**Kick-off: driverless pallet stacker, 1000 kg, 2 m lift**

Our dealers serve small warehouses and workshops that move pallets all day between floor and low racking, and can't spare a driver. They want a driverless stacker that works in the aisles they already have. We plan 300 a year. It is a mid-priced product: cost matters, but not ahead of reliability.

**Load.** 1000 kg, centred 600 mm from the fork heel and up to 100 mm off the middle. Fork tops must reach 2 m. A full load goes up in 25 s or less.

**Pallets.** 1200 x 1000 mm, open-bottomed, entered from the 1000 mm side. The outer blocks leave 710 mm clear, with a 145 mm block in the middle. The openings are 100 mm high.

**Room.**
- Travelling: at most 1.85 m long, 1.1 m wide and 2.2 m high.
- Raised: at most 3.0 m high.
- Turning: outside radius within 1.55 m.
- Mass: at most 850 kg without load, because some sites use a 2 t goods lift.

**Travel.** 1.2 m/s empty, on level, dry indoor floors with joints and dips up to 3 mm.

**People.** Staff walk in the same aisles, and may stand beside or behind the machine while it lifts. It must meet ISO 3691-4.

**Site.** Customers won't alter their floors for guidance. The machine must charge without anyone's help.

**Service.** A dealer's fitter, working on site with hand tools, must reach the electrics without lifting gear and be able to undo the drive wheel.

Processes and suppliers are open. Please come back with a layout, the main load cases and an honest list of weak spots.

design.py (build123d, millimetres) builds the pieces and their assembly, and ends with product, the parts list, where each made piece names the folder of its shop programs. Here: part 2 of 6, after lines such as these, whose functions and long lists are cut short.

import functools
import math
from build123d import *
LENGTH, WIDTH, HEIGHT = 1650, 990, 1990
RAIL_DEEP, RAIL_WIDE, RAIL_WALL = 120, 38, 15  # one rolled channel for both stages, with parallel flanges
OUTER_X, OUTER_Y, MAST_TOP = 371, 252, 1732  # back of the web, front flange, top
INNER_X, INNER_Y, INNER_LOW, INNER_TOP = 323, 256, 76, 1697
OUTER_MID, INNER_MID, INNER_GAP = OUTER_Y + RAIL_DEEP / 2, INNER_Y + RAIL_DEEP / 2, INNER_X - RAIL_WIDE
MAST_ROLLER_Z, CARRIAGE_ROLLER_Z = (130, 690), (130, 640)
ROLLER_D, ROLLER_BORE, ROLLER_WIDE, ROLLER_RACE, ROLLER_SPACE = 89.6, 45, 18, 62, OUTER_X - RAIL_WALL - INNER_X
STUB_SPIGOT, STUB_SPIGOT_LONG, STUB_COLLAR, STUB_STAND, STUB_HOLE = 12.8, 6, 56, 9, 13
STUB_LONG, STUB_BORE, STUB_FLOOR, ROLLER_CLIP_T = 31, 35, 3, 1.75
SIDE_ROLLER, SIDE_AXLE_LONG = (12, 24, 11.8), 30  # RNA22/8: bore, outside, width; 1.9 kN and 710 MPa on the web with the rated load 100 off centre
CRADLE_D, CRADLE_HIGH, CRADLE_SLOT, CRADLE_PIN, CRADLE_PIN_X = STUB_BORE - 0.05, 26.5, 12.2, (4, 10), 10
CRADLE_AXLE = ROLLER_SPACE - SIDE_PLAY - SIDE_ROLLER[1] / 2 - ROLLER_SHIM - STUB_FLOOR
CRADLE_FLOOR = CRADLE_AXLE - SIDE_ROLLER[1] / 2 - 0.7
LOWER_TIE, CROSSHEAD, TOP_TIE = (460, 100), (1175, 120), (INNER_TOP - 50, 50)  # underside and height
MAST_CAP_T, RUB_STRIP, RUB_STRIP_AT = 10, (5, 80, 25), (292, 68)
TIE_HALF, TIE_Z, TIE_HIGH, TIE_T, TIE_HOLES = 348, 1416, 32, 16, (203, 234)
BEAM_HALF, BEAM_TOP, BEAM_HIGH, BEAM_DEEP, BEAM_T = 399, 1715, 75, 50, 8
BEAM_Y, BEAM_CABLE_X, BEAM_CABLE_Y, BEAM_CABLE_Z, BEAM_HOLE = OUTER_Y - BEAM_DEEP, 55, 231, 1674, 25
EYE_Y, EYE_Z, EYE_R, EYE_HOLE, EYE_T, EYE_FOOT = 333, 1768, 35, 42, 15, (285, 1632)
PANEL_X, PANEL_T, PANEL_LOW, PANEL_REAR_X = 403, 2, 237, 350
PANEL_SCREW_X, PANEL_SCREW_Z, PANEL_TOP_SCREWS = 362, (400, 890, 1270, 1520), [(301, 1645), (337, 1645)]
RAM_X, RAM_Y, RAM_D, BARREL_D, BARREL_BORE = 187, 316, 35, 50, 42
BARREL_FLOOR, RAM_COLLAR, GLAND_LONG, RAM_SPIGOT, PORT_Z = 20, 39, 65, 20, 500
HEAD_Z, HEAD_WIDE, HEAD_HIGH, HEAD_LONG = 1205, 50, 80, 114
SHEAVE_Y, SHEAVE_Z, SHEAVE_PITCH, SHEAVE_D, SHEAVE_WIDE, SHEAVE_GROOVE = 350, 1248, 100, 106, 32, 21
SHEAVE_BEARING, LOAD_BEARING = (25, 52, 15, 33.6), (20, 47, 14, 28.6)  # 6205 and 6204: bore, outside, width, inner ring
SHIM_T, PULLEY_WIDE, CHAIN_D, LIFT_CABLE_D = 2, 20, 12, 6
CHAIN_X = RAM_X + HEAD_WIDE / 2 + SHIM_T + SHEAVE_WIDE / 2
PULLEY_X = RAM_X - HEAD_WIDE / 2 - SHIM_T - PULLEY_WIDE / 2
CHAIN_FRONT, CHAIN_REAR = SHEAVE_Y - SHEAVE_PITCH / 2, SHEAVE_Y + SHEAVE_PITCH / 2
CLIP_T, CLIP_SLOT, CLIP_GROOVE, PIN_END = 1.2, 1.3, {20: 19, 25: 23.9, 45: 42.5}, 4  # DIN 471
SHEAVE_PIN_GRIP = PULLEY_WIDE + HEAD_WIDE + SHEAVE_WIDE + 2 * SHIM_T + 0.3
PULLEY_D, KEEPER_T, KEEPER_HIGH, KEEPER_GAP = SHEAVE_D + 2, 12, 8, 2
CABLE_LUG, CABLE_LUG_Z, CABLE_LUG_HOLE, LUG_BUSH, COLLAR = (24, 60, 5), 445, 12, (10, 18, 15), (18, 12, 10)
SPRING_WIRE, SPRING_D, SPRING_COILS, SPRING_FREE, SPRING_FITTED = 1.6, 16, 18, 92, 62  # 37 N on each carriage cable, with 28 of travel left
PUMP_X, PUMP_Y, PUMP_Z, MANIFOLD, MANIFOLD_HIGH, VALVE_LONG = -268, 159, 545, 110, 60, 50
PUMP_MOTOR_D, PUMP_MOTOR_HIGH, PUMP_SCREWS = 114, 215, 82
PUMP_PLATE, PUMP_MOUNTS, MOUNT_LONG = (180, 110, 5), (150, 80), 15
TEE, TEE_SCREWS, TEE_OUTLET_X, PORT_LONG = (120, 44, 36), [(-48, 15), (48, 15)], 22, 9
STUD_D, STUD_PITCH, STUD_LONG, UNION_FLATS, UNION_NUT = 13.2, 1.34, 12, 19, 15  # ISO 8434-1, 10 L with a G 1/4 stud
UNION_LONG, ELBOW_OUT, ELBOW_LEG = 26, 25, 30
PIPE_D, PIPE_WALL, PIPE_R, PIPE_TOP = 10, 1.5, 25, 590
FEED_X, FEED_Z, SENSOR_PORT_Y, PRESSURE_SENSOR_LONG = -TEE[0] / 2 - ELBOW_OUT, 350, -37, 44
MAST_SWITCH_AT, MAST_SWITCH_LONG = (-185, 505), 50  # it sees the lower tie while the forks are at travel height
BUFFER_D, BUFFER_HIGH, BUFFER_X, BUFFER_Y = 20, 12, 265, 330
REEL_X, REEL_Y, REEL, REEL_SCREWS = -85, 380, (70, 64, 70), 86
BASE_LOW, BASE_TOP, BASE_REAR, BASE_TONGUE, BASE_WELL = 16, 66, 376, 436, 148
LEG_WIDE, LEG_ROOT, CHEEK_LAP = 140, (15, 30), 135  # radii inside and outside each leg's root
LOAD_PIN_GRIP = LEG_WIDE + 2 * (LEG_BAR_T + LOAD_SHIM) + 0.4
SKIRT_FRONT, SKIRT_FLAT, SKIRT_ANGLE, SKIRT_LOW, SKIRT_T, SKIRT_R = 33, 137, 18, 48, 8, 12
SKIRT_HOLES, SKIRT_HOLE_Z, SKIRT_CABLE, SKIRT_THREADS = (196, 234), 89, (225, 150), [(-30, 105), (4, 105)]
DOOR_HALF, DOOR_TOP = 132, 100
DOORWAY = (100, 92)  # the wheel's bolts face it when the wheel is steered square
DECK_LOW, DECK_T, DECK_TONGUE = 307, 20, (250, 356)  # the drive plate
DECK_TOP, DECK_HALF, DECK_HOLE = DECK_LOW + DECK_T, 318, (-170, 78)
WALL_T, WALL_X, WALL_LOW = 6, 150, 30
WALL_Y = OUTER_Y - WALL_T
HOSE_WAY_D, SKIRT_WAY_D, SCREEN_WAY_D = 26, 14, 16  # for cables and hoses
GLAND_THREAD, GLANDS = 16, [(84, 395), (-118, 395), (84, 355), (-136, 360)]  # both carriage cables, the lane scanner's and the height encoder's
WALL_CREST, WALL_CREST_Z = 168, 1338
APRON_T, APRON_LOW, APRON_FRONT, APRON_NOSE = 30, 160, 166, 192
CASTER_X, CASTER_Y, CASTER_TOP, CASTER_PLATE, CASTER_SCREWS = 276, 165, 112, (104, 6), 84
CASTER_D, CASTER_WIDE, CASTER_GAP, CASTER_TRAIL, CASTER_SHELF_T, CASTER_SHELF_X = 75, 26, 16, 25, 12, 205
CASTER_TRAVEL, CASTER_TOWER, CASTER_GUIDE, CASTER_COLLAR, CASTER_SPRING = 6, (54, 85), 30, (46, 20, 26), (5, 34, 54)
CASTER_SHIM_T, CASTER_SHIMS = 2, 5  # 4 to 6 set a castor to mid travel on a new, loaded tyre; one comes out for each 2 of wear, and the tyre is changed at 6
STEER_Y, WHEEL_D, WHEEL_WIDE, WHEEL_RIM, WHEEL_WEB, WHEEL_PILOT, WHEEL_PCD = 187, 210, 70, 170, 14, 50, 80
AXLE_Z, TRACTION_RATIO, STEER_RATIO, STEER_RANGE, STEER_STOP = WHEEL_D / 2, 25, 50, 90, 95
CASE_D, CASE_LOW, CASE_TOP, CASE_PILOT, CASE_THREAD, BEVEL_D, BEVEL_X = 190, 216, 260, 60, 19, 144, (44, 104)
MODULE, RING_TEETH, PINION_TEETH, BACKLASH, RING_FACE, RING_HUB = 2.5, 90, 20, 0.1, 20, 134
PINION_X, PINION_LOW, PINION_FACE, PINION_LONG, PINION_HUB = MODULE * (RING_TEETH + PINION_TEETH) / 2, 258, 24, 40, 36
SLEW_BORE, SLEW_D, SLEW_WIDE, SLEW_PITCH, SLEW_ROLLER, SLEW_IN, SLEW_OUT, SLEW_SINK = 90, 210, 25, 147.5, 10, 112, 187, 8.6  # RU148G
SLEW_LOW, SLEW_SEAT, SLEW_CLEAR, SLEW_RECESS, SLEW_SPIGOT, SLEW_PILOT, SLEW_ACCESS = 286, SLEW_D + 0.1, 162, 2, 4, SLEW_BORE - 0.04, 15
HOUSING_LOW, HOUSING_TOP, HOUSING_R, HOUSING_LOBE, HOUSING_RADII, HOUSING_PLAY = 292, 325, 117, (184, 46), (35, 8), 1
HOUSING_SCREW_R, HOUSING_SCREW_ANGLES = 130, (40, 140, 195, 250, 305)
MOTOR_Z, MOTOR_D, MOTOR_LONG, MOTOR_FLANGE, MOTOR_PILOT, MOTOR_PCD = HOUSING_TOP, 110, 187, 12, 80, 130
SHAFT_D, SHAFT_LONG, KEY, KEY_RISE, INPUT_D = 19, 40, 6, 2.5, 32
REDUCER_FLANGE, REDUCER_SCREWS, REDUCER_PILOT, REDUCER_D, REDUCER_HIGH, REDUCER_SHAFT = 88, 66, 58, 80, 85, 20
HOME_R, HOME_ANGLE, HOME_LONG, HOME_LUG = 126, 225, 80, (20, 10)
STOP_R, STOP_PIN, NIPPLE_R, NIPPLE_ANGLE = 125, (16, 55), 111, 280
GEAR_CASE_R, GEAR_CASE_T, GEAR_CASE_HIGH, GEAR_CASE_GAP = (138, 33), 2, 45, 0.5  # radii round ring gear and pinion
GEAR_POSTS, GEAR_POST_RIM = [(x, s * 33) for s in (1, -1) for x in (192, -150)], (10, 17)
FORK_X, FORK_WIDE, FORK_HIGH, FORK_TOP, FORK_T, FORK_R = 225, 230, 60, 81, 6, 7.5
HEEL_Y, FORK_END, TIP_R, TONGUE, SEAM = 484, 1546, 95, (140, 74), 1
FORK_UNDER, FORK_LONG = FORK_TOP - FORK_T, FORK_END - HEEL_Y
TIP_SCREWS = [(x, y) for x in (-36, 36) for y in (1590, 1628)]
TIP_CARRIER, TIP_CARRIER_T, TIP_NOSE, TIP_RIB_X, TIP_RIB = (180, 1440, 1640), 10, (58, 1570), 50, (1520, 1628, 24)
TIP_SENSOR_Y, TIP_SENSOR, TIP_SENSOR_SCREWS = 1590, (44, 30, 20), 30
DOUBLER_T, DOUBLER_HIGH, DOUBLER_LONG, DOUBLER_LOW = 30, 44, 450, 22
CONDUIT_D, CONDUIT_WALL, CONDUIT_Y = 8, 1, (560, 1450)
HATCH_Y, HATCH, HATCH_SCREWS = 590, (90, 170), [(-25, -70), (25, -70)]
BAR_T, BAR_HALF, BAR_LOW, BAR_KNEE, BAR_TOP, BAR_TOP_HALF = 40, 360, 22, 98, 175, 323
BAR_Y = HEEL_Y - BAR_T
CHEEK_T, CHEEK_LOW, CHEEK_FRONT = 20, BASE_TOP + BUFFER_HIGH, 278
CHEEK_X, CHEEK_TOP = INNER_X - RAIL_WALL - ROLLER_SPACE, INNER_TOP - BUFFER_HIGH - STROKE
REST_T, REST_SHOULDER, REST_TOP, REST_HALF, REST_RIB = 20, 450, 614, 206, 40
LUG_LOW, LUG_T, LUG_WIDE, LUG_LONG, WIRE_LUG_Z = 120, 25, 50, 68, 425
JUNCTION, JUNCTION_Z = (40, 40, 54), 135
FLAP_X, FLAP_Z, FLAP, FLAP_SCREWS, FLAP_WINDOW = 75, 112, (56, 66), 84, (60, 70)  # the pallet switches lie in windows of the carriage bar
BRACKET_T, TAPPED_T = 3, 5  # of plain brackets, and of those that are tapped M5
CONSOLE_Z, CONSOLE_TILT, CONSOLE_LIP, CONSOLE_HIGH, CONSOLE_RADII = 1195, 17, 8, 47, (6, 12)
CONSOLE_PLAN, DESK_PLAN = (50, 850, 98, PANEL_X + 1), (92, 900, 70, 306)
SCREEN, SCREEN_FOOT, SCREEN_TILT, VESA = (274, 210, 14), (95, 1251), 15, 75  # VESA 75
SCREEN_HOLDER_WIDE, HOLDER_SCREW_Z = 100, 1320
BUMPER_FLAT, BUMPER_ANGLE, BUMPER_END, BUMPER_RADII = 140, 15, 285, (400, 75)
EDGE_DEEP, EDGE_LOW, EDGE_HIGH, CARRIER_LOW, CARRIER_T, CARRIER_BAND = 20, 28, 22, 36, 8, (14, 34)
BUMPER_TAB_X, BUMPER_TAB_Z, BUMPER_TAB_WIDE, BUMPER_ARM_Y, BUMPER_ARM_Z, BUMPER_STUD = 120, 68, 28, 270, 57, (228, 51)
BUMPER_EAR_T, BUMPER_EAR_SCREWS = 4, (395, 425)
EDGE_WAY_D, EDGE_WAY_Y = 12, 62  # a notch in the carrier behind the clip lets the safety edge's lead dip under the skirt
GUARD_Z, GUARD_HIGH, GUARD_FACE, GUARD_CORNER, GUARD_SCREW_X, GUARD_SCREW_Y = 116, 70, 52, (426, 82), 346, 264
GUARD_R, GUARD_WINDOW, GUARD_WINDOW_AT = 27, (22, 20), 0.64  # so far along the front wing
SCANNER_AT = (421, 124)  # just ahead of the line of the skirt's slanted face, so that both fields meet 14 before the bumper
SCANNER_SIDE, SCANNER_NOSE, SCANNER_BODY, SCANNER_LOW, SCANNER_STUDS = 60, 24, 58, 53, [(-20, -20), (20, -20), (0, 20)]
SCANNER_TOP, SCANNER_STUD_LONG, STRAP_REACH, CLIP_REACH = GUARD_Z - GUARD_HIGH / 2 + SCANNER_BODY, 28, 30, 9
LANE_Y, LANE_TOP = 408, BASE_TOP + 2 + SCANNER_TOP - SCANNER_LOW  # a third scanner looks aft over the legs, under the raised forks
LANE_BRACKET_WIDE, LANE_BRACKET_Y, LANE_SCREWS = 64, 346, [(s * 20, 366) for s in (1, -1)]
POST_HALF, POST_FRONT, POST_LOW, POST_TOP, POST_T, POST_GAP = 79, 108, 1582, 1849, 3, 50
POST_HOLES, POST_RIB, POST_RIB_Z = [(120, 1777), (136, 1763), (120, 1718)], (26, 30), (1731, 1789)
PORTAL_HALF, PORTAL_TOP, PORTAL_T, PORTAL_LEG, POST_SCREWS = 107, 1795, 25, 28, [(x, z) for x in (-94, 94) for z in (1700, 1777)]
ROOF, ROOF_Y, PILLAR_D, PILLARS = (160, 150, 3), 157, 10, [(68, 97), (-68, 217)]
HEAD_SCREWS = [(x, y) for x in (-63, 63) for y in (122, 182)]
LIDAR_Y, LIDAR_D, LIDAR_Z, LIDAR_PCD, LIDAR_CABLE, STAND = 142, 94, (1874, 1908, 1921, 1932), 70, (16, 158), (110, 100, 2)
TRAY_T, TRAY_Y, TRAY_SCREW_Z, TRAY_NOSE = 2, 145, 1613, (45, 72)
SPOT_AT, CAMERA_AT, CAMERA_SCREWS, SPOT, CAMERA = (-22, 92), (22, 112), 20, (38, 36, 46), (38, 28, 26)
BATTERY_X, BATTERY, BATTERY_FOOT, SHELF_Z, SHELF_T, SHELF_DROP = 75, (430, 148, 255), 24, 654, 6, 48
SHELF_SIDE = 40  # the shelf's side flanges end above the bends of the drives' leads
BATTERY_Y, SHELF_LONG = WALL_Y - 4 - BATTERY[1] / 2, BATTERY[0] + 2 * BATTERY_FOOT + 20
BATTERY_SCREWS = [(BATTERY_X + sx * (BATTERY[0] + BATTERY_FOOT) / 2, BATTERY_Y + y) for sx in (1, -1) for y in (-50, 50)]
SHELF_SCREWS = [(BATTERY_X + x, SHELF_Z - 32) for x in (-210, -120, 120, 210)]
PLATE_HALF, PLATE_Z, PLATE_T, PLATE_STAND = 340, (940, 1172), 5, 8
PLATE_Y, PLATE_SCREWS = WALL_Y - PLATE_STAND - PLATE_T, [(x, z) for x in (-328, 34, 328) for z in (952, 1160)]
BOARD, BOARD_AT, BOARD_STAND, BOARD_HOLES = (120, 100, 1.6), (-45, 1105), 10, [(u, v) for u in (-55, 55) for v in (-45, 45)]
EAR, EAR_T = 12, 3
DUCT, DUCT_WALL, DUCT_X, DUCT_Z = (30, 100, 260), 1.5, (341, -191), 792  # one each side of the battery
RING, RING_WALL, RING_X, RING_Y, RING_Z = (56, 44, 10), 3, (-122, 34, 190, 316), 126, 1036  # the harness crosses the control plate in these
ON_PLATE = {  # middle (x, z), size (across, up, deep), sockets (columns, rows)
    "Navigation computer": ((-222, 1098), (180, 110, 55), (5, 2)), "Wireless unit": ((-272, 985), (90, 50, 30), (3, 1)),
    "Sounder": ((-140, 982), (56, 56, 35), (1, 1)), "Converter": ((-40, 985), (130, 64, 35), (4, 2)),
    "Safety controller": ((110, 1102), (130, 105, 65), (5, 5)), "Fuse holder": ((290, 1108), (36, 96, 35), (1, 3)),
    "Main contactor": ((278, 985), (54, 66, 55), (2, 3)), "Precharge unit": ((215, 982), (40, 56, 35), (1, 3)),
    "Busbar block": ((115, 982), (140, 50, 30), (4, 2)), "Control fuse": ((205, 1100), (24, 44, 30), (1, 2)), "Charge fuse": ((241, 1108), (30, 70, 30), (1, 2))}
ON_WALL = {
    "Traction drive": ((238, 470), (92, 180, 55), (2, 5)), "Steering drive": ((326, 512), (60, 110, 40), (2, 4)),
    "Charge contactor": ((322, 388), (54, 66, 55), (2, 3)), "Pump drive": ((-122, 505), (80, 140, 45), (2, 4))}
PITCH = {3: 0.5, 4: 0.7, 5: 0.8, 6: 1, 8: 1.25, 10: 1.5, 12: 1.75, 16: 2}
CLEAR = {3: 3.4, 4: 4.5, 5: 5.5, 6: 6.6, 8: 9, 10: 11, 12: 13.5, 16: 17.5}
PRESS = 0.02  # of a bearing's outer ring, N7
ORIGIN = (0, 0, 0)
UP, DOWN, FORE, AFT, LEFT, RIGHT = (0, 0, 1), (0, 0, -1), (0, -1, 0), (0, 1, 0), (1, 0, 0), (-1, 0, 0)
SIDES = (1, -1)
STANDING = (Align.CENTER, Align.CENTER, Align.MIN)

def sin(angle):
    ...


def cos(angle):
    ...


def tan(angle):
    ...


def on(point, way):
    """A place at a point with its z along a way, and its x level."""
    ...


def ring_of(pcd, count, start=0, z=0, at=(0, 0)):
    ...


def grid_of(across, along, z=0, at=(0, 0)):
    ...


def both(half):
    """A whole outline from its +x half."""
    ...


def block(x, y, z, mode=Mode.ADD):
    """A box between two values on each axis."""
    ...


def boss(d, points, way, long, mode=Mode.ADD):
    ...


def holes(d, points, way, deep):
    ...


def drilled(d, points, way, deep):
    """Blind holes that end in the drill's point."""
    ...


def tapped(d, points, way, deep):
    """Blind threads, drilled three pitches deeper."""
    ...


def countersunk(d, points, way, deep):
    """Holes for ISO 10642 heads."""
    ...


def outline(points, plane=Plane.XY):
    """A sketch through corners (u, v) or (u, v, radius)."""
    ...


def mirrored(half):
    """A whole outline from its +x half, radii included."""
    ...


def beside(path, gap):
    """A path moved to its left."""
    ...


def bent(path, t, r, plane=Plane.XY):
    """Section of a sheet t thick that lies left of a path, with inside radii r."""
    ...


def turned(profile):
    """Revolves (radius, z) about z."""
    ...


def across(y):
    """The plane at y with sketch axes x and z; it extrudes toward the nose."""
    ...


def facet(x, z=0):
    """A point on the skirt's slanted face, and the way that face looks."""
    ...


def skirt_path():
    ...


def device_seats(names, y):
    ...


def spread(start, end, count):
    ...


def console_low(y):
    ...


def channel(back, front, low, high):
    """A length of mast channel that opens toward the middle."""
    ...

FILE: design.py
def make_skirt():
    with BuildPart() as skirt:
        extrude(bent(skirt_path(), SKIRT_T, SKIRT_R, Plane.XY.offset(SKIRT_LOW)), DECK_LOW - SKIRT_LOW, dir=UP)
        extrude(outline(mirrored([(DOORWAY[0], 0), (*DOORWAY, 10)]), across(SKIRT_FRONT)), -SKIRT_T, mode=Mode.SUBTRACT)
        holes(CLEAR[6], [(s * BUMPER_TAB_X, SKIRT_FRONT, BUMPER_TAB_Z) for s in SIDES], AFT, SKIRT_T)
        holes(5, [(x, SKIRT_FRONT, z) for x, z in SKIRT_THREADS], AFT, SKIRT_T)
        for s in SIDES:
            for x, z, d in [*[(x, SKIRT_HOLE_Z, 8.5) for x in SKIRT_HOLES], (GUARD_SCREW_X, GUARD_Z, 6)]:
                point, way = facet(s * x, z)
                holes(d, [point], -way, SKIRT_T)
            holes(SKIRT_WAY_D, [(s * OUTER_X, *SKIRT_CABLE)], (-s, 0, 0), SKIRT_T)
    return skirt.part


def make_wheel_hatch():
    """Shuts the skirt in front of the drive wheel; the bumper's front screws hold it."""
    with BuildPart() as hatch:
        extrude(outline(mirrored([(DOOR_HALF, SKIRT_LOW, 3), (DOOR_HALF, DOOR_TOP, 3)]), Plane.XZ), BRACKET_T)
        holes(CLEAR[6], [(s * BUMPER_TAB_X, 0, BUMPER_TAB_Z) for s in SIDES], FORE, BRACKET_T)
    return hatch.part


def make_lower_wall():
    end = OUTER_X - SKIRT_T
    with BuildPart() as wall:
        extrude(outline([(WALL_X, WALL_LOW), (end, WALL_LOW), (end, DECK_TOP), (DECK_HALF + 1, DECK_TOP), (DECK_HALF + 1, DECK_LOW), (WALL_X, DECK_LOW)], Plane.XZ), WALL_T / 2, both=True)
    return wall.part


def make_wheel_guard():
    """Closes the wheel's well and the steering gears toward the mast."""
    half, rear = WALL_X + BRACKET_T, STEER_Y + BASE_WELL + 2 * BRACKET_T
    with BuildPart() as guard:
        extrude(bent(both([(half, OUTER_Y), (half, rear)]), BRACKET_T, 2 * BRACKET_T), DECK_LOW - BASE_TOP, dir=UP)
    return guard.part


def make_caster_shelf():
    inside = OUTER_X - SKIRT_T
    front = lambda x: facet(x)[0].Y + SKIRT_T / cos(SKIRT_ANGLE)
    corners = [(CASTER_SHELF_X, front(CASTER_SHELF_X)), (inside, front(inside), SKIRT_R + 1), (inside, WALL_Y), (CASTER_SHELF_X, WALL_Y)]
    with BuildPart() as shelf:
        extrude(outline(corners), CASTER_SHELF_T / 2, both=True)
        holes(8, grid_of(CASTER_SCREWS, CASTER_SCREWS, -CASTER_SHELF_T / 2, (CASTER_X, CASTER_Y)), UP, CASTER_SHELF_T)
        holes(CASTER_TOWER[0] + 2, [(CASTER_X, CASTER_Y, -CASTER_SHELF_T / 2)], UP, CASTER_SHELF_T)
    return shelf.part


def make_caster_shim():
    """Slotted round the castor's tower and screws, so that it draws out toward the wheel's well once they are slackened."""
    side = CASTER_PLATE[0]
    with BuildPart() as shim:
        with BuildSketch():
            Rectangle(side, side)
            for x, y, wide in [(0, 0, CASTER_TOWER[0] + 2), *[(-CASTER_SCREWS / 2, s * CASTER_SCREWS / 2, CLEAR[8]) for s in SIDES]]:
                with Locations((x + side / 2, y)):
                    SlotCenterToCenter(side, wide, mode=Mode.SUBTRACT)
        extrude(amount=CASTER_SHIM_T)
    return shim.part


def round_steering(r, angle, z=0):
    return r * cos(angle), r * sin(angle), z


HOME_AT, NIPPLE_AT = round_steering(HOME_R, HOME_ANGLE), round_steering(NIPPLE_R, NIPPLE_ANGLE, HOUSING_TOP)  # the nipple stands over the ring gear's teeth
HOUSING_SCREWS = [round_steering(HOUSING_SCREW_R, angle) for angle in HOUSING_SCREW_ANGLES]
STOP_PINS = [(Rot(0, 0, HOME_ANGLE + s * STEER_STOP) * Pos(STOP_R, s * (HOME_LUG[0] + STOP_PIN[0]) / 2)).position for s in SIDES]  # in the way of the lug on the gearbox


def housing_plan(play=0):
    """The raised middle of the drive housing, which stands in a window of the drive plate."""
    (end, half), (root, tip) = HOUSING_LOBE, HOUSING_RADII
    with BuildSketch() as plan:
        Circle(HOUSING_R + play)
        Rectangle(end + play, 2 * (half + play), align=(Align.MIN, Align.CENTER))
        roots, tips = plan.vertices().group_by(Axis.X)[-2:]
        fillet(roots, root - play)
        fillet(tips, tip + play)
    return plan.sketch


def make_drive_plate():
    knee = beside(skirt_path(), SKIRT_T / 2)[3]
    half = [knee, (DECK_HALF, knee[1] + (DECK_HALF - knee[0]) * tan(SKIRT_ANGLE)), (DECK_HALF, OUTER_Y), (DECK_TONGUE[0], OUTER_Y), (*DECK_TONGUE, 10)]
    with BuildPart() as plate:
        extrude(outline(mirrored(half)), DECK_T)
        extrude(Pos(0, STEER_Y) * housing_plan(HOUSING_PLAY), DECK_T, mode=Mode.SUBTRACT)
        with BuildSketch(Location((0, STEER_Y, 0), (0, 0, HOME_ANGLE))):
            SlotCenterPoint((HOME_R / 2, 0), (HOME_R, 0), 20)  # for the home switch
        extrude(amount=DECK_T, mode=Mode.SUBTRACT)
        holes(CLEAR[10], [(x, STEER_Y + y, 0) for x, y, _ in HOUSING_SCREWS], UP, DECK_T)
        holes(BARREL_D + 1, [(s * RAM_X, RAM_Y, 0) for s in SIDES], UP, DECK_T)
        holes(28, [(*DECK_HOLE, 0)], UP, DECK_T)
        holes(CLEAR[16], [(s * CHAIN_X, CHAIN_FRONT, 0) for s in SIDES], UP, DECK_T)
        holes(6, [(x, RAM_Y + y, 0) for x, y in TEE_SCREWS], UP, DECK_T)
    return plate.part


def gear_case_plan(wall):
    """One half of the room round ring gear and pinion, with so thick a wall."""
    (ring, pinion), turn = (r + wall for r in GEAR_CASE_R), math.degrees(math.acos((GEAR_CASE_R[0] - GEAR_CASE_R[1]) / PINION_X))
    with BuildSketch() as plan:
        with BuildLine():
            large, small = CenterArc((0, 0), ring, turn, 180 - turn), CenterArc((PINION_X, 0), pinion, 0, turn)
            Line(small @ 1, large @ 0)
            Line(large @ 1, small @ 0)
        make_face()
    return plan.sketch


def gear_case_rim():
    """One half of the outline that the gear case's floor and the drive housing's flange share."""
    ((right, y), (left, _)), (end, side) = GEAR_POSTS[:2], GEAR_POST_RIM
    return gear_case_plan(2 * GEAR_CASE_T) + outline([(right + end, 0), (right + end, y + side, 8), (left - end, y + side, 8), (left - end, 0)])


def make_drive_housing():
    """Carries the slewing bearing, both motors and the gear case, and is bolted up against the drive plate. It stands at its true height on the steering axis."""
    low, high, seat = (0, 0, HOUSING_LOW), HOUSING_TOP - HOUSING_LOW, SLEW_LOW + SLEW_WIDE - HOUSING_LOW
    under = lambda points: [(x, y, HOUSING_LOW) for x, y, *_ in points]
    with BuildPart() as housing:
        extrude(Pos(low) * gear_case_rim(), DECK_LOW - HOUSING_LOW, dir=UP)
        mirror(about=Plane.XZ)
        extrude(Pos(low) * housing_plan(), high)
        holes(SLEW_SEAT, [low], UP, seat)
        chamfer(housing.edges(Select.LAST).filter_by(GeomType.CIRCLE).sort_by(Axis.Z)[0], 0.5)
        holes(SLEW_CLEAR, [low], UP, seat + SLEW_RECESS)
        for x, d in ((0, MOTOR_PILOT), (PINION_X, REDUCER_PILOT)):
            holes(d, under([(x, 0)]), UP, high)
            chamfer(housing.edges(Select.LAST).filter_by(GeomType.CIRCLE).sort_by(Axis.Z)[-1], 0.5)
        holes(8, under(ring_of(SLEW_OUT, 12, 15) + ring_of(MOTOR_PCD, 4, 45)), UP, high)
        holes(SLEW_ACCESS, under(ring_of(SLEW_IN, 12)), UP, high)  # the gearbox's screws go in through these
        tapped(6, grid_of(REDUCER_SCREWS, REDUCER_SCREWS, HOUSING_TOP, (PINION_X, 0)), DOWN, 12)
        holes(10, under(HOUSING_SCREWS), UP, high)
        holes(STOP_PIN[0], under(STOP_PINS), UP, DECK_LOW - HOUSING_LOW)
        holes(12, under([HOME_AT]), UP, high)  # M12 x 1
        holes(6, under(GEAR_POSTS), UP, high)
        holes(6 - PITCH[6], [NIPPLE_AT], DOWN, high)
        holes(6, [NIPPLE_AT], DOWN, 8)
    return housing.part


def make_gear_wall():
    with BuildPart() as wall:
        extrude(gear_case_plan(GEAR_CASE_T) - gear_case_plan(0), (GEAR_CASE_HIGH - GEAR_CASE_GAP) / 2, both=True)
    return wall.part


def make_gear_floor():
    """Half of the gear case's floor, which keeps the grease in and fingers out."""
    (right, _), (left, _) = GEAR_POSTS[:2]
    with BuildPart() as floor:
        extrude(gear_case_rim(), GEAR_CASE_T / 2, both=True)
        block((2 * left, 2 * right), (0, GEAR_CASE_GAP), (-GEAR_CASE_T, GEAR_CASE_T), Mode.SUBTRACT)
        holes(CASE_D + 6, [(0, 0, -GEAR_CASE_T / 2)], UP, GEAR_CASE_T)
        holes(CLEAR[6], [(*p, -GEAR_CASE_T / 2) for p in GEAR_POSTS[:2]], UP, GEAR_CASE_T)
    return floor.part


def pump_mounts(y):
    return [(PUMP_X + u, y, PUMP_Z + MANIFOLD_HIGH / 2 + v) for u, v, _ in grid_of(*PUMP_MOUNTS)]


def duct_seats(y):
    return [(x, y, DUCT_Z + s * (DUCT[2] + EAR) / 2) for x in DUCT_X for s in SIDES]


def make_bulkhead():
    desk = console_low(WALL_Y) + CONSOLE_HIGH
    half = [(OUTER_X, DECK_TOP), (OUTER_X, desk - 27), (DESK_PLAN[3], desk), (WALL_CREST, desk), (WALL_CREST, WALL_CREST_Z, 4)]
    with BuildPart() as wall:
        extrude(outline(mirrored(half), Plane.XZ), WALL_T)
        holes(HOSE_WAY_D, [(FEED_X, 0, FEED_Z)], FORE, WALL_T)
        holes(GLAND_THREAD, [(x, 0, z) for x, z in GLANDS], FORE, WALL_T)  # M16 x 1.5
        holes(12, [(MAST_SWITCH_AT[0], 0, MAST_SWITCH_AT[1])], FORE, WALL_T)  # M12 x 1
        holes(4, device_seats(ON_WALL, 0) + duct_seats(0), FORE, WALL_T)
        holes(5, [(x, 0, z) for x, z in PLATE_SCREWS], FORE, WALL_T)
        holes(6, pump_mounts(0) + [(x, 0, z) for x, z in SHELF_SCREWS], FORE, WALL_T)
        countersunk(5, [(s * VESA / 2, 0, HOLDER_SCREW_Z) for s in SIDES], FORE, WALL_T)
    return wall.part


def make_cable_lug():
    """Guides a carriage cable under its pulley, and seats the spring that keeps it taut."""
    wide, long, t = CABLE_LUG
    with BuildPart() as lug:
        extrude(outline(mirrored([(wide / 2, OUTER_Y - CHAIN_FRONT), (wide / 2, OUTER_Y - CHAIN_FRONT + long, 8)])), t)
        holes(CABLE_LUG_HOLE, [ORIGIN], UP, t)
    return lug.part


def make_cable_spring():
    with BuildPart() as spring:
        annulus(SPRING_D - 2 * SPRING_WIRE, SPRING_D, 0, SPRING_FITTED)
    return spring.part


def make_apron():
    profile = [(APRON_FRONT, APRON_LOW), (BASE_REAR - 2, APRON_LOW), (BASE_REAR - 2, PANEL_LOW - 2), (OUTER_Y, PANEL_LOW - 2), (APRON_FRONT, APRON_NOSE - 2)]
    with BuildPart() as apron:
        extrude(outline(profile, Plane.YZ), APRON_T / 2, both=True)
    return apron.part


def make_cross_tie():
    with BuildPart() as tie:
        block((-TIE_HALF, TIE_HALF), (-TIE_T, 0), (0, TIE_HIGH))
        holes(6, [(s * x, -TIE_T, TIE_HIGH / 2) for s in SIDES for x in TIE_HOLES], AFT, TIE_T)
    return tie.part


def make_top_beam():
    """An angle; its origin lies on the outer corner."""
    with BuildPart() as beam:
        block((-BEAM_HALF, BEAM_HALF), (0, BEAM_DEEP), (-BEAM_HIGH, 0))
        block((-BEAM_HALF, BEAM_HALF), (BEAM_T, BEAM_DEEP), (-BEAM_HIGH, -BEAM_T), Mode.SUBTRACT)
        holes(6, [(x, 0, z - BEAM_TOP) for x, z in POST_SCREWS if z < BEAM_TOP], AFT, BEAM_T)
        holes(BEAM_HOLE, [(BEAM_CABLE_X, 0, BEAM_CABLE_Z - BEAM_TOP)], AFT, BEAM_T)
    return beam.part


def make_beam_cap():
    with BuildPart() as cap:
        block((-BEAM_T / 2, BEAM_T / 2), (BEAM_T, BEAM_DEEP), (-BEAM_HIGH, -BEAM_T))
    return cap.part


def make_beam_gusset():
    with BuildPart() as gusset:
        add(make_beam_cap())
        holes(BEAM_HOLE, [(-BEAM_T / 2, BEAM_CABLE_Y - BEAM_Y, BEAM_CABLE_Z - BEAM_TOP)], LEFT, BEAM_T)
    return gusset.part


def make_portal():
    high, inside = PORTAL_TOP - BEAM_TOP, PORTAL_HALF - PORTAL_LEG
    with BuildPart() as portal:
        extrude(outline(mirrored([(inside, high - PORTAL_LEG, 3), (inside, 0), (PORTAL_HALF, 0), (PORTAL_HALF, high, 3)]), Plane.XZ), -PORTAL_T)
        tapped(6, [(x, 0, z - BEAM_TOP) for x, z in POST_SCREWS if z > BEAM_TOP], AFT, 12)
    return portal.part


def make_lifting_eye():
    front, low = EYE_FOOT[0] - EYE_Y, EYE_FOOT[1] - EYE_Z
    shoulder = MAST_TOP - 8 - EYE_Z
    with BuildPart() as eye:
        extrude(outline([(front, low), (EYE_R, low), (EYE_R, 0), (-EYE_R, 0), (-EYE_R, shoulder, 5), (front, shoulder)], Plane.YZ), EYE_T / 2, both=True)
        boss(2 * EYE_R, [(-EYE_T / 2, 0, 0)], LEFT, EYE_T)
        holes(EYE_HOLE, [(-EYE_T / 2, 0, 0)], LEFT, EYE_T)
        holes(5, [(-EYE_T / 2, y - EYE_Y, z - EYE_Z) for y, z in PANEL_TOP_SCREWS], LEFT, EYE_T)
    return eye.part


def bumper_path():
    corner = (WIDTH / 2, (WIDTH / 2 - BUMPER_FLAT) * tan(BUMPER_ANGLE))
    return both([(WIDTH / 2, BUMPER_END), corner, (BUMPER_FLAT, 0)])[::-1]


def bumper_band(start, end, low):
    """The strip between two distances from the bumper's outline."""
    radii = [r - end for r in (*BUMPER_RADII[::-1], *BUMPER_RADII)]
    return bent(beside(bumper_path(), start), end - start, radii, Plane.XY.offset(low))


def make_bumper_carrier():
    half, arm = BUMPER_TAB_WIDE / 2, (2 * BUMPER_ARM_Y - BUMPER_END, BUMPER_END)
    level = (CARRIER_LOW, CARRIER_LOW + CARRIER_T)
    with BuildPart() as carrier:
        extrude(bumper_band(*CARRIER_BAND, CARRIER_LOW), CARRIER_T, dir=UP)
        for s in SIDES:
            block((s * BUMPER_TAB_X - half, s * BUMPER_TAB_X + half), (CARRIER_BAND[1] - 8, SKIRT_FRONT + SKIRT_T + CARRIER_T), level)
            block((s * OUTER_X, s * (WIDTH / 2 - CARRIER_BAND[1] + 5)), arm, level)
        holes(EDGE_WAY_D, [(-BUMPER_STUD[0] - CLIP_REACH, EDGE_WAY_Y, CARRIER_LOW)], UP, CARRIER_T)
        holes(CLEAR[5], [(s * BUMPER_STUD[0], BUMPER_STUD[1], CARRIER_LOW) for s in SIDES], UP, CARRIER_T)
        holes(6, [(s * x, BUMPER_ARM_Y, CARRIER_LOW) for s in SIDES for x in BUMPER_EAR_SCREWS], UP, CARRIER_T)
    return carrier.part


def make_bumper_lug():
    """Stands on the carrier; its origin is the screw's hole."""
    half, low = BUMPER_TAB_WIDE / 2, CARRIER_LOW + CARRIER_T - BUMPER_TAB_Z
    with BuildPart() as lug:
        extrude(outline(mirrored([(half, low), (half, 12, 4)])), CARRIER_T)
        holes(6, [ORIGIN], UP, CARRIER_T)
    return lug.part


def make_bumper_ear():
    """An angle between the carrier's arm and the base plate; its origin is the hole at the base plate."""
    t, low = BUMPER_EAR_T, CARRIER_LOW + CARRIER_T - BUMPER_ARM_Z
    with BuildPart() as ear:
        extrude(bent([(low, BUMPER_EAR_SCREWS[1] - OUTER_X + 12), (low, 0), (12, 0)], t, t, Plane.YZ), BUMPER_TAB_WIDE / 2, both=True)
        holes(CLEAR[6], [ORIGIN], UP, t)
        holes(CLEAR[6], [(0, low, x - OUTER_X) for x in BUMPER_EAR_SCREWS], AFT, t)
    return ear.part


def guard_path():
    far = (GUARD_CORNER[0] + GUARD_FACE, GUARD_CORNER[1] + GUARD_FACE)
    return [(OUTER_X, GUARD_SCREW_Y + 14), (OUTER_X, far[1] + far[0] - OUTER_X), far, GUARD_CORNER, tuple(facet(OUTER_X + 3)[0])[:2], tuple(facet(GUARD_SCREW_X - 14)[0])[:2]]


def make_scanner_guard():
    with BuildPart() as guard:
        extrude(bent(guard_path(), BRACKET_T, [5, 5, GUARD_R, 5]), GUARD_HIGH / 2, both=True)
        holes(CLEAR[6], [(OUTER_X, GUARD_SCREW_Y, 0)], LEFT, BRACKET_T)
        point, way = facet(GUARD_SCREW_X)
        holes(CLEAR[6], [point], way, BRACKET_T)
        with Locations(on((GUARD_CORNER[0] + GUARD_FACE / 2, GUARD_CORNER[1] + GUARD_FACE / 2, 0), (1, -1, 0))):
            Box(20, 18, 3 * BRACKET_T, mode=Mode.SUBTRACT)  # shows the scanner's status lamp
        corner, knee = map(Vector, guard_path()[3:5])
        with Locations(on(corner + (knee - corner) * GUARD_WINDOW_AT, (knee - corner).cross(Vector(UP)))):
            Box(*GUARD_WINDOW, 3 * BRACKET_T, mode=Mode.SUBTRACT)
    return guard.part


SCANNER_PLACE = Location((*SCANNER_AT, 0), (0, 0, 45))


def make_scanner_shelf():
    """It ends just behind the scanner, whose cable rises there to the skirt."""
    _, _, far, corner, knee, _ = guard_path()
    back, inside = Vector(SCANNER_AT) + Vector(-cos(45), sin(45)) * (SCANNER_SIDE / 2 + 4), OUTER_X + 5
    along = (sum(far) - back.X - back.Y) / 2
    with BuildPart() as shelf:
        extrude(outline([(*corner, GUARD_R), (*far, 6), (back.X + along, back.Y + along), (inside, back.Y - back.X + inside),
                         ((knee[0] + corner[0]) / 2, (knee[1] + corner[1]) / 2)]), BRACKET_T / 2, both=True)
        holes(CLEAR[4], [(SCANNER_PLACE * Pos(*p, -BRACKET_T / 2)).position for p in SCANNER_STUDS], UP, BRACKET_T)
    return shelf.part

def make_lane_bracket():
    """Stands on the base plate; the lane scanner hangs from its top."""
    top, half = LANE_TOP + BRACKET_T, SCANNER_SIDE / 2
    path = [(LANE_Y + half, top), (LANE_BRACKET_Y, top), (LANE_BRACKET_Y, BASE_TOP), (LANE_Y - half, BASE_TOP)]
    with BuildPart() as bracket:
        extrude(bent(path, BRACKET_T, BRACKET_T, Plane.YZ), LANE_BRACKET_WIDE / 2, both=True)
        holes(CLEAR[5], [(*p, BASE_TOP) for p in LANE_SCREWS], UP, BRACKET_T)
        holes(11, [(*p, top) for p in LANE_SCREWS], DOWN, BRACKET_T)  # for the driver
        holes(CLEAR[4], [(-x, LANE_Y - y, top) for x, y in SCANNER_STUDS], DOWN, BRACKET_T)
    return bracket.part


# Inner mast


def make_inner_rail(side):
    with BuildPart() as rail:
        channel(INNER_X, INNER_Y, INNER_LOW, INNER_TOP)
        drilled(STUB_HOLE, [(INNER_X, OUTER_MID, z) for z in MAST_ROLLER_Z], RIGHT, STUB_SPIGOT_LONG + 1)  # blind, as the carriage's side rollers run on this web
        if side < 0:
            mirror(about=Plane.YZ, mode=Mode.REPLACE)
    return rail.part


def make_inner_rail_left():
    return make_inner_rail(1)


def make_inner_rail_right():
    return make_inner_rail(-1)


def mast_tie(high):
    with BuildPart() as tie:
        block((-INNER_GAP, INNER_GAP), (0, RAIL_WALL), (0, high))
    return tie.part


def make_lower_tie():
    return mast_tie(LOWER_TIE[1])


def make_crosshead():
    return mast_tie(CROSSHEAD[1])


def make_top_tie():
    return mast_tie(TOP_TIE[1])


def make_mast_cap():
    with BuildPart() as cap:
        extrude(outline(mirrored([(INNER_X - 4, 4, 5), (INNER_X - 4, RAIL_DEEP - 4, 5)])), MAST_CAP_T)
        holes(6, [(s * BUFFER_X, RAIL_DEEP / 2, 0) for s in SIDES], UP, MAST_CAP_T)
        holes(22, [(0, RAIL_DEEP - 36, 0)], UP, MAST_CAP_T)  # for the hoist that lowers the mast in
    return cap.part


def make_ram_head():
    """Sits on a ram and carries a sheave pin; its origin is the ram's shoulder."""
    front, pin = INNER_Y + RAIL_WALL - RAM_Y, (SHEAVE_Y - RAM_Y, SHEAVE_Z - HEAD_Z)
    with BuildPart() as head:
        block((-HEAD_WIDE / 2, HEAD_WIDE / 2), (front, front + HEAD_LONG), (0, HEAD_HIGH))
        drilled(RAM_SPIGOT + 0.5, [ORIGIN], UP, 16)
        holes(CLEAR[12], [ORIGIN], UP, HEAD_HIGH)
        holes(SHEAVE_BEARING[0], [(-HEAD_WIDE / 2, *pin)], LEFT, HEAD_WIDE)
    return head.part


def make_chain_keeper():
    """Stands on a ram head and reaches over sheave and pulley, so that a slack chain or cable stays on."""
    base = HEAD_Z + HEAD_HIGH - SHEAVE_Z
    over_chain, over_pulley = (SHEAVE_PITCH + CHAIN_D) / 2 + KEEPER_GAP - base, PULLEY_D / 2 + KEEPER_GAP - base
    stem, outer, inner, top = HEAD_WIDE / 2 - 8, CHAIN_X - RAM_X + SHEAVE_WIDE / 2, PULLEY_X - RAM_X - PULLEY_WIDE / 2, over_chain + KEEPER_HIGH
    with BuildPart() as keeper:
        extrude(outline([(stem, 0), (stem, over_chain, 3), (outer, over_chain), (outer, top, 3), (inner, top, 3), (inner, over_pulley), (-stem, over_pulley, 3), (-stem, 0)], Plane.XZ),
                KEEPER_T / 2, both=True)
    return keeper.part


def make_roller_stub():
    """The main roller sits on it, and the side roller's cradle in it."""
    r, bore, spigot, root, clip = ROLLER_BORE / 2, STUB_BORE / 2, STUB_SPIGOT / 2, CLIP_GROOVE[ROLLER_BORE] / 2, STUB_STAND + ROLLER_WIDE
    slot = clip + ROLLER_CLIP_T + 0.1
    with BuildPart() as stub:
        turned([(0, -STUB_SPIGOT_LONG), (spigot - 1, -STUB_SPIGOT_LONG), (spigot, 1 - STUB_SPIGOT_LONG), (spigot, 0), (STUB_COLLAR / 2, 0), (STUB_COLLAR / 2, STUB_STAND),
                (r, STUB_STAND), (r, clip), (root, clip), (root, slot), (r, slot), (r, STUB_LONG - 0.5), (r - 0.5, STUB_LONG),
                (bore + 0.5, STUB_LONG), (bore, STUB_LONG - 0.5), (bore, STUB_FLOOR), (0, STUB_FLOOR)])
        holes(CRADLE_PIN[0], [(CRADLE_PIN_X, 0, 0)], UP, STUB_FLOOR)
    return stub.part


def make_roller_cradle():
    """Holds the side roller, which takes the side thrust on the rail's web. The stub shuts its axle in, and a pin keeps it along the rail."""
    r = CRADLE_D / 2
    with BuildPart() as cradle:
        turned([(0, 0), (r - 1, 0), (r, 1), (r, CRADLE_HIGH), (0, CRADLE_HIGH)])
        holes(SIDE_ROLLER[0], [(-r, 0, CRADLE_AXLE)], LEFT, CRADLE_D)
        block((-CRADLE_SLOT / 2, CRADLE_SLOT / 2), (-r, r), (CRADLE_FLOOR, CRADLE_HIGH), Mode.SUBTRACT)
        drilled(CRADLE_PIN[0], [(CRADLE_PIN_X, 0, 0)], UP, CRADLE_PIN[1] - STUB_FLOOR + 0.5)
    return cradle.part


def grooved_pin(d, grip):
    """A pin of ground h6 bar with a circlip groove each side of its grip, which starts at z = 0."""
    r, root, end = d / 2, CLIP_GROOVE[d] / 2, CLIP_SLOT + PIN_END
    half = [(0, -end), (r - 1, -end), (r, 1 - end), (r, -CLIP_SLOT), (root, -CLIP_SLOT), (root, 0), (r, 0)]
    with BuildPart() as pin:
        turned(half + [(x, grip - z) for x, z in reversed(half)])
    return pin.part


def make_sheave_pin():
    return grooved_pin(SHEAVE_BEARING[0], SHEAVE_PIN_GRIP + SHIM_T / 2)


def make_wheel_pin():
    return grooved_pin(LOAD_BEARING[0], LOAD_PIN_GRIP)


def make_sheave():
    seat, tread, half = (SHEAVE_BEARING[1] - PRESS) / 2, (SHEAVE_PITCH - CHAIN_D) / 2, SHEAVE_WIDE / 2
    side = [(seat - 3, SHIM_T / 2), (seat, SHIM_T / 2), (seat, half - 0.5), (seat + 0.5, half), (SHEAVE_D / 2 - 1, half), (SHEAVE_D / 2, half - 1), (SHEAVE_D / 2, SHEAVE_GROOVE / 2), (tread, SHEAVE_GROOVE / 2)]
    with BuildPart() as sheave:  # for leaf chain LH0844
        turned(side + [(r, -z) for r, z in reversed(side)])
    return sheave.part


def make_cable_pulley():
    bore, tread, half = SHEAVE_BEARING[0] / 2 + 0.1, (SHEAVE_PITCH - LIFT_CABLE_D) / 2, PULLEY_WIDE / 2
    side = [(bore, half - 0.5), (bore + 0.5, half), (PULLEY_D / 2 - 1, half), (PULLEY_D / 2, half - 1), (PULLEY_D / 2, 4), (tread, 4)]
    with BuildPart() as pulley:
        turned(side + [(r, -z) for r, z in reversed(side)])
    return pulley.part


def make_pump_plate():
    with BuildPart() as plate:
        with BuildSketch():
            RectangleRounded(*PUMP_PLATE[:2], 10)
        extrude(amount=PUMP_PLATE[2])
        holes(CLEAR[6], grid_of(*PUMP_MOUNTS), UP, PUMP_PLATE[2])
        holes(CLEAR[10], [(s * PUMP_SCREWS / 2, 0, 0) for s in SIDES], UP, PUMP_PLATE[2])
    return plate.part


ELBOW_X, PUMP_ELBOW_X = RAM_X - BARREL_D / 2 - PORT_LONG - ELBOW_OUT, PUMP_X + MANIFOLD / 2 + PORT_LONG + ELBOW_OUT
RAM_PIPE = [(TEE_OUTLET_X, 0, DECK_TOP + TEE[2] + UNION_LONG - UNION_NUT), (TEE_OUTLET_X, 0, PIPE_TOP), (ELBOW_X, 0, PIPE_TOP), (ELBOW_X, 0, PORT_Z + ELBOW_LEG - UNION_NUT)]
FEED_PIPE = [(PUMP_ELBOW_X, PUMP_Y, PUMP_Z + MANIFOLD_HIGH / 2 - ELBOW_LEG + UNION_NUT), (PUMP_ELBOW_X, PUMP_Y, FEED_Z), (FEED_X, PUMP_Y, FEED_Z), (FEED_X, RAM_Y - ELBOW_LEG + UNION_NUT, FEED_Z)]


def pipe(corners):
    with BuildPart() as tube:
        with BuildLine() as path:
            FilletPolyline(*corners, radius=PIPE_R)
        with BuildSketch(Plane(corners[0], z_dir=Vector(corners[1]) - Vector(corners[0]))):
            Circle(PIPE_D / 2)
            Circle(PIPE_D / 2 - PIPE_WALL, mode=Mode.SUBTRACT)
        sweep(path=path.line)
    return tube.part


def make_ram_pipe():
    """Both ends point down, so it drops into its unions."""
    return pipe(RAM_PIPE)


def make_feed_pipe():
    return pipe(FEED_PIPE)


# Carriage and forks


def make_carriage_bar():
    way, top = LEG_WIDE / 2 + 5, FORK_UNDER - 1
    half = [(FORK_X - way, BAR_LOW), (FORK_X - way, top, 6), (FORK_X + way, top, 6), (FORK_X + way, BAR_LOW), (BAR_HALF, BAR_LOW), (BAR_HALF, BAR_KNEE), (BAR_TOP_HALF, BAR_TOP)]
    with BuildPart() as bar:
        extrude(outline(mirrored(half), Plane.XZ), -BAR_T)
        with BuildSketch(Plane.XZ):
            with Locations(*[(s * FLAP_X, FLAP_Z) for s in SIDES]):
                RectangleRounded(*FLAP_WINDOW, 8)
        extrude(amount=-BAR_T, mode=Mode.SUBTRACT)
        tapped(4, [(s * PULLEY_X, 0, JUNCTION_Z + k * (JUNCTION[1] + EAR) / 2) for s in SIDES for k in SIDES], AFT, 9)
        tapped(4, [(s * FLAP_X, 0, FLAP_Z + k * FLAP_SCREWS / 2) for s in SIDES for k in SIDES], AFT, 9)
    return bar.part


def make_backrest():
    half = [(CHEEK_X, BAR_TOP), (CHEEK_X, REST_SHOULDER, 10), (REST_HALF, REST_SHOULDER, 10), (REST_HALF, REST_TOP, 20)]
    windows = [(CHEEK_X - 1.5 * REST_RIB, BAR_TOP + REST_RIB / 2, REST_SHOULDER - REST_RIB), (REST_HALF - REST_RIB, REST_SHOULDER + 10, REST_TOP - REST_RIB)]
    with BuildPart() as rest:
        extrude(outline(mirrored(half), Plane.XZ), -REST_T)
        for x, low, high in windows:
            extrude(outline(mirrored([(x, low, 20), (x, high, 20)]), Plane.XZ), -REST_T, mode=Mode.SUBTRACT)
    return rest.part


def make_roller_plate():
    back = 2 * INNER_MID - CHEEK_FRONT
    profile = [(CHEEK_FRONT, CHEEK_LOW, 8), (BAR_Y, CHEEK_LOW), (BAR_Y, REST_SHOULDER - 10), (back, CHEEK_TOP, 8), (CHEEK_FRONT, CHEEK_TOP, 8)]
    window = [(INNER_MID, 210, 20), (BAR_Y - 45, 210, 20), (BAR_Y - 45, 430, 20), (INNER_MID, 600, 10)]
    with BuildPart() as plate:
        extrude(outline(profile, Plane.YZ), CHEEK_T / 2, both=True)
        extrude(outline(window, Plane.YZ), CHEEK_T / 2, both=True, mode=Mode.SUBTRACT)
        holes(STUB_HOLE, [(-CHEEK_T / 2, INNER_MID, z) for z in CARRIAGE_ROLLER_Z], LEFT, CHEEK_T)
    return plate.part


def make_chain_lug():
    with BuildPart() as lug:
        block((-LUG_WIDE / 2, LUG_WIDE / 2), (BAR_Y - CHAIN_REAR - LUG_LONG, BAR_Y - CHAIN_REAR), (0, LUG_T))
        holes(CLEAR[16], [ORIGIN], UP, LUG_T)
    return lug.part


def make_wire_lug():
    with BuildPart() as lug:
        extrude(outline(mirrored([(12, -12, 8), (12, BAR_Y - REEL_Y)])), WALL_T)
        holes(CLEAR[6], [ORIGIN], UP, WALL_T)
    return lug.part


def make_fork():
    """Its origin lies on the heel, in the middle of the top face."""
    half = FORK_WIDE / 2
    with BuildPart() as fork:
        extrude(bent(both([(half, -FORK_HIGH), (half, 0)]), FORK_T, FORK_R, Plane.XZ), FORK_LONG, dir=AFT)
        notch = mirrored([(TONGUE[0] / 2 + SEAM, FORK_LONG - TONGUE[1] - SEAM, 16), (TONGUE[0] / 2 + SEAM, FORK_LONG + 1)])
        extrude(outline(notch), FORK_T, dir=DOWN, mode=Mode.SUBTRACT)
        with BuildSketch():
            with Locations((0, HATCH_Y - HEEL_Y)):
                RectangleRounded(HATCH[0] + 2 * SEAM, HATCH[1] + 2 * SEAM, 9)
        extrude(amount=-FORK_T, mode=Mode.SUBTRACT)
    return fork.part


def make_fork_doubler():
    with BuildPart() as doubler:
        extrude(outline([(0, 0), (DOUBLER_LONG, 0), (DOUBLER_LONG, 12), (DOUBLER_LONG - 150, DOUBLER_HIGH), (0, DOUBLER_HIGH)], Plane.YZ), DOUBLER_T / 2, both=True)
    return doubler.part


def make_conduit():
    with BuildPart() as conduit:  # carries the tip sensor's cable clear of the leg
        annulus(CONDUIT_D - 2 * CONDUIT_WALL, CONDUIT_D, 0, CONDUIT_Y[1] - CONDUIT_Y[0])
    return conduit.part


def make_fork_tip():
    start = FORK_END + SEAM
    half = [(TONGUE[0] / 2, FORK_END - TONGUE[1], 15), (TONGUE[0] / 2, start), (FORK_WIDE / 2, start, 3), (FORK_WIDE / 2, LENGTH, TIP_R)]
    with BuildPart() as tip:
        extrude(outline([(x, y - FORK_END, *r) for x, y, *r in mirrored(half)]), FORK_T)
        countersunk(6, [(x, y - FORK_END, FORK_T) for x, y in TIP_SCREWS], DOWN, FORK_T)
    return tip.part


def make_tip_carrier():
    wide, start, end = TIP_CARRIER
    half = [(wide / 2, start - FORK_END, 5), (wide / 2, TIP_NOSE[1] - FORK_END, 30), (TIP_NOSE[0], end - FORK_END, 10)]
    with BuildPart() as carrier:
        extrude(outline(mirrored(half)), TIP_CARRIER_T)
        holes(6, [(x, y - FORK_END, 0) for x, y in TIP_SCREWS], UP, TIP_CARRIER_T)
        holes(4, ring_of(TIP_SENSOR_SCREWS, 2, at=(0, TIP_SENSOR_Y - FORK_END)), UP, TIP_CARRIER_T)
    return carrier.part


def make_tip_rib():
    """One on each side of the tip sensor takes the blow of a pallet."""
    start, end, deep = TIP_RIB
    profile = [(start, 0), (end, 0), (TIP_SENSOR_Y + TIP_SENSOR[1] / 2 + 5, -deep, 5), (start + deep, -deep, 5)]
    with BuildPart() as rib:
        extrude(outline([(y - FORK_END, *rest) for y, *rest in profile], Plane.YZ), FORK_T / 2, both=True)
    return rib.part


def make_heel_hatch():
    with BuildPart() as hatch:
        with BuildSketch():
            RectangleRounded(*HATCH, 8)
        extrude(amount=FORK_T)
        countersunk(6, [(*p, FORK_T) for p in HATCH_SCREWS], DOWN, FORK_T)
    return hatch.part


def make_hatch_frame():
    with BuildPart() as frame:  # restores the fork's top round the hatch
        with BuildSketch():
            RectangleRounded(HATCH[0] + 60, HATCH[1] + 26, 30)
            with Locations((0, 8)):
                RectangleRounded(HATCH[0] - 24, HATCH[1] - 44, 8, mode=Mode.SUBTRACT)
        extrude(amount=FORK_T)
        holes(6, [(*p, 0) for p in HATCH_SCREWS], UP, FORK_T)
    return frame.part


# Steering


def gear(teeth, high):
    """Involute spur teeth of 20 degrees, with a tooth on +x."""
    pitch = MODULE * teeth / 2
    base, tip, root = pitch * cos(20), pitch + MODULE, pitch - 1.25 * MODULE
    roll = lambda r: math.degrees(math.sqrt(max(r * r / base**2 - 1, 0)) - math.acos(min(base / r, 1)))
    half = lambda r: 90 / teeth - math.degrees(BACKLASH / 2 / pitch) + roll(pitch) - roll(r)
    polar = lambda r, a: (r * cos(a), r * sin(a))
    start = root + 0.38 * MODULE
    toe = half(start) + math.degrees(0.3 * MODULE / root)
    step = 360 / teeth
    with BuildLine() as tooth:
        for s in SIDES:
            Spline(*[polar(r, s * half(r)) for r in spread(start, tip, 5)])
            RadiusArc(polar(start, s * half(start)), polar(root, s * toe), s * 0.45 * MODULE)
        ThreePointArc(*[polar(tip, s * half(tip)) for s in (-1, 0, 1)])
        ThreePointArc(*[polar(root, a) for a in spread(toe, step - toe, 3)])
    rim = Wire([edge.rotate(Axis.Z, k * step) for k in range(teeth) for edge in tooth.edges()])
    extrude(Face(rim), high, dir=UP)


def make_ring_gear():
    top = SLEW_LOW - CASE_TOP
    with BuildPart() as ring:
        gear(RING_TEETH, RING_FACE)
        spigot = SLEW_PILOT / 2
        turned([(0, RING_FACE), (RING_HUB / 2, RING_FACE), (RING_HUB / 2, top), (spigot, top), (spigot, top + SLEW_SPIGOT - 1), (spigot - 1, top + SLEW_SPIGOT), (0, top + SLEW_SPIGOT)])
        holes(CASE_PILOT, [ORIGIN], UP, top + SLEW_SPIGOT)
        holes(CLEAR[8], ring_of(SLEW_IN, 12), UP, top)
    return ring.part


def make_pinion():
    with BuildPart() as pinion:
        gear(PINION_TEETH, PINION_FACE)
        turned([(0, PINION_FACE), (PINION_HUB / 2, PINION_FACE), (PINION_HUB / 2, PINION_LONG - 1), (PINION_HUB / 2 - 1, PINION_LONG), (0, PINION_LONG)])
        holes(REDUCER_SHAFT, [ORIGIN], UP, PINION_LONG)
        block((0, REDUCER_SHAFT / 2 + 2.8), (-KEY / 2, KEY / 2), (0, PINION_LONG), Mode.SUBTRACT)  # DIN 6885
    return pinion.part


# Sensor head


def make_post(side):
    """Half of the sensor post: a leg, a flange under the head plate, and one on the beam."""
    t, rear = POST_T, BEAM_Y - 2 * POST_T
    with BuildPart() as post:
        extrude(bent([(POST_HALF, POST_LOW), (POST_HALF, POST_TOP), (POST_GAP / 2, POST_TOP)], t, 6, across(POST_FRONT)), rear - POST_FRONT, dir=AFT)
        flange = [(PORTAL_HALF - 1, BEAM_Y), (POST_HALF - t, BEAM_Y), (POST_HALF - t, rear - 10)]
        extrude(bent(flange, t, t, Plane.XY.offset(BEAM_TOP - 30)), PORTAL_TOP - BEAM_TOP + 30, dir=UP)
        holes(CLEAR[4], [(POST_HALF, *p) for p in [(TRAY_Y, TRAY_SCREW_Z), *POST_HOLES]], RIGHT, t)
        holes(CLEAR[6], [(x, BEAM_Y, z) for x, z in POST_SCREWS if x > 0], FORE, t)
        holes(CLEAR[5], [(x, y, POST_TOP) for x, y in HEAD_SCREWS if x > 0], DOWN, t)
        if side < 0:
            mirror(about=Plane.YZ, mode=Mode.REPLACE)
    return post.part


def make_post_left():
    return make_post(1)


def make_post_right():
    return make_post(-1)


def make_post_rib():
    """Stands in the corner between a post and its flange."""
    wide, long = POST_RIB
    with BuildPart() as rib:
        extrude(outline([(0, -long), (4, -long), (wide, -4), (wide, 0), (POST_T + 1, 0), (0, -POST_T - 1)]), POST_T / 2, both=True)
    return rib.part


def head_sheet(t):
    with BuildSketch() as sketch:
        RectangleRounded(*ROOF[:2], 4)
    extrude(sketch.sketch, t)


def make_roof():
    with BuildPart() as roof:
        head_sheet(ROOF[2])
    return roof.part


def make_head_plate():
    with BuildPart() as plate:
        head_sheet(TAPPED_T)
        holes(5, [(x, y - ROOF_Y, 0) for x, y in HEAD_SCREWS], UP, TAPPED_T)
        holes(88, [(0, LIDAR_Y - ROOF_Y, 0)], UP, TAPPED_T)
    return plate.part


def make_pillar():
    with BuildPart() as pillar:
        Cylinder(PILLAR_D / 2, HEIGHT - POST_TOP - TAPPED_T - ROOF[2], align=STANDING)
    return pillar.part


def make_lidar_stand():
    wide, long, t = STAND
    with BuildPart() as stand:
        extrude(bent(both([(wide / 2, POST_TOP + TAPPED_T - LIDAR_Z[0]), (wide / 2, 0)]), t, t, Plane.XZ), long / 2, both=True)
        holes(CLEAR[4], ring_of(LIDAR_PCD, 3, 90), DOWN, t)
        holes(16.5, [(LIDAR_CABLE[0], LIDAR_CABLE[1] - LIDAR_Y, 0)], DOWN, t)
    return stand.part


def make_camera_tray():
    half = POST_HALF - POST_T
    with BuildPart() as tray:
        extrude(bent(both([(half, TRAY_SCREW_Z + 10 - POST_LOW), (half, 0)])[::-1], TRAY_T, TRAY_T, across(TRAY_Y)), 18, both=True)
        extrude(outline(mirrored([(TRAY_NOSE[0], TRAY_NOSE[1], 5), (TRAY_NOSE[0], TRAY_Y)])), TRAY_T)
        holes(CLEAR[4], [(-half, TRAY_Y, TRAY_SCREW_Z - POST_LOW)], LEFT, 2 * half)
        holes(CLEAR[4], [(x + s * CAMERA_SCREWS / 2, y, 0) for x, y in (SPOT_AT, CAMERA_AT) for s in SIDES], UP, TRAY_T)
    return tray.part


# Battery shelf and electrics


def make_battery_shelf():
    """Its origin lies under the battery's middle, on the bulkhead."""
    t, half, front = SHELF_T, SHELF_LONG / 2, -BATTERY[1] - 4
    with BuildPart() as shelf:
        extrude(bent([(0, -SHELF_DROP), (0, 0), (-20, 0)], t, t, Plane.YZ), half - 3 * t, both=True)
        extrude(bent(both([(half, -SHELF_SIDE), (half, 0)]), t, t, across(-2 * t - 2)), -front - 2 * t - 2, dir=FORE)
        holes(CLEAR[6], [(x - BATTERY_X, 0, z - SHELF_Z) for x, z in SHELF_SCREWS], FORE, t)
        holes(6, [(x - BATTERY_X, y - WALL_Y, 0) for x, y in BATTERY_SCREWS], DOWN, t)
    return shelf.part


def board_seats(y):
    return [(BOARD_AT[0] + u, y, BOARD_AT[1] + v) for u, v in BOARD_HOLES]


def make_control_plate():
    with BuildPart() as plate:
        extrude(outline(mirrored([(PLATE_HALF, PLATE_Z[0], 6), (PLATE_HALF, PLATE_Z[1], 6)]), Plane.XZ), -PLATE_T)
        holes(CLEAR[5], [(x, 0, z) for x, z in PLATE_SCREWS], AFT, PLATE_T)
        holes(4, device_seats(ON_PLATE, 0) + [(x, 0, RING_Z) for x in RING_X], AFT, PLATE_T)
        holes(3, board_seats(0), AFT, PLATE_T)
    return plate.part


def make_io_board():
    with BuildPart() as board:
        with BuildSketch():
            Rectangle(*BOARD[:2])
        extrude(amount=BOARD[2])
        holes(3.2, [(*p, 0) for p in BOARD_HOLES], UP, BOARD[2])
    return board.part


# Bought: fasteners and small parts


def hexagon(flats, low, high, mode=Mode.ADD):
    with BuildSketch(Plane.XY.offset(low)) as sketch:
        RegularPolygon(flats / 2, 6, major_radius=False)
    extrude(sketch.sketch, high - low, mode=mode)


def slab(wide, long, r, low, high, at=(0, 0), mode=Mode.ADD):
    """A block with round upright corners."""
    with BuildSketch(Plane.XY.offset(low)) as sketch:
        with Locations(at):
            RectangleRounded(wide, long, r)
    extrude(sketch.sketch, high - low, mode=mode)


def annulus(bore, outside, low, high):
    turned([(bore / 2, low), (outside / 2, low), (outside / 2, high), (bore / 2, high)])


def make_ring(bore, outside, high):
    with BuildPart() as ring:
        annulus(bore, outside, 0, high)
    return ring.part


def make_inner_ring(bore, race, wide):
    side = [(bore / 2, 0.6), (bore / 2 + 0.6, 0), (race / 2, 0)]
    with BuildPart() as ring:
        turned(side + [(r, wide - z) for r, z in reversed(side)])
    return ring.part
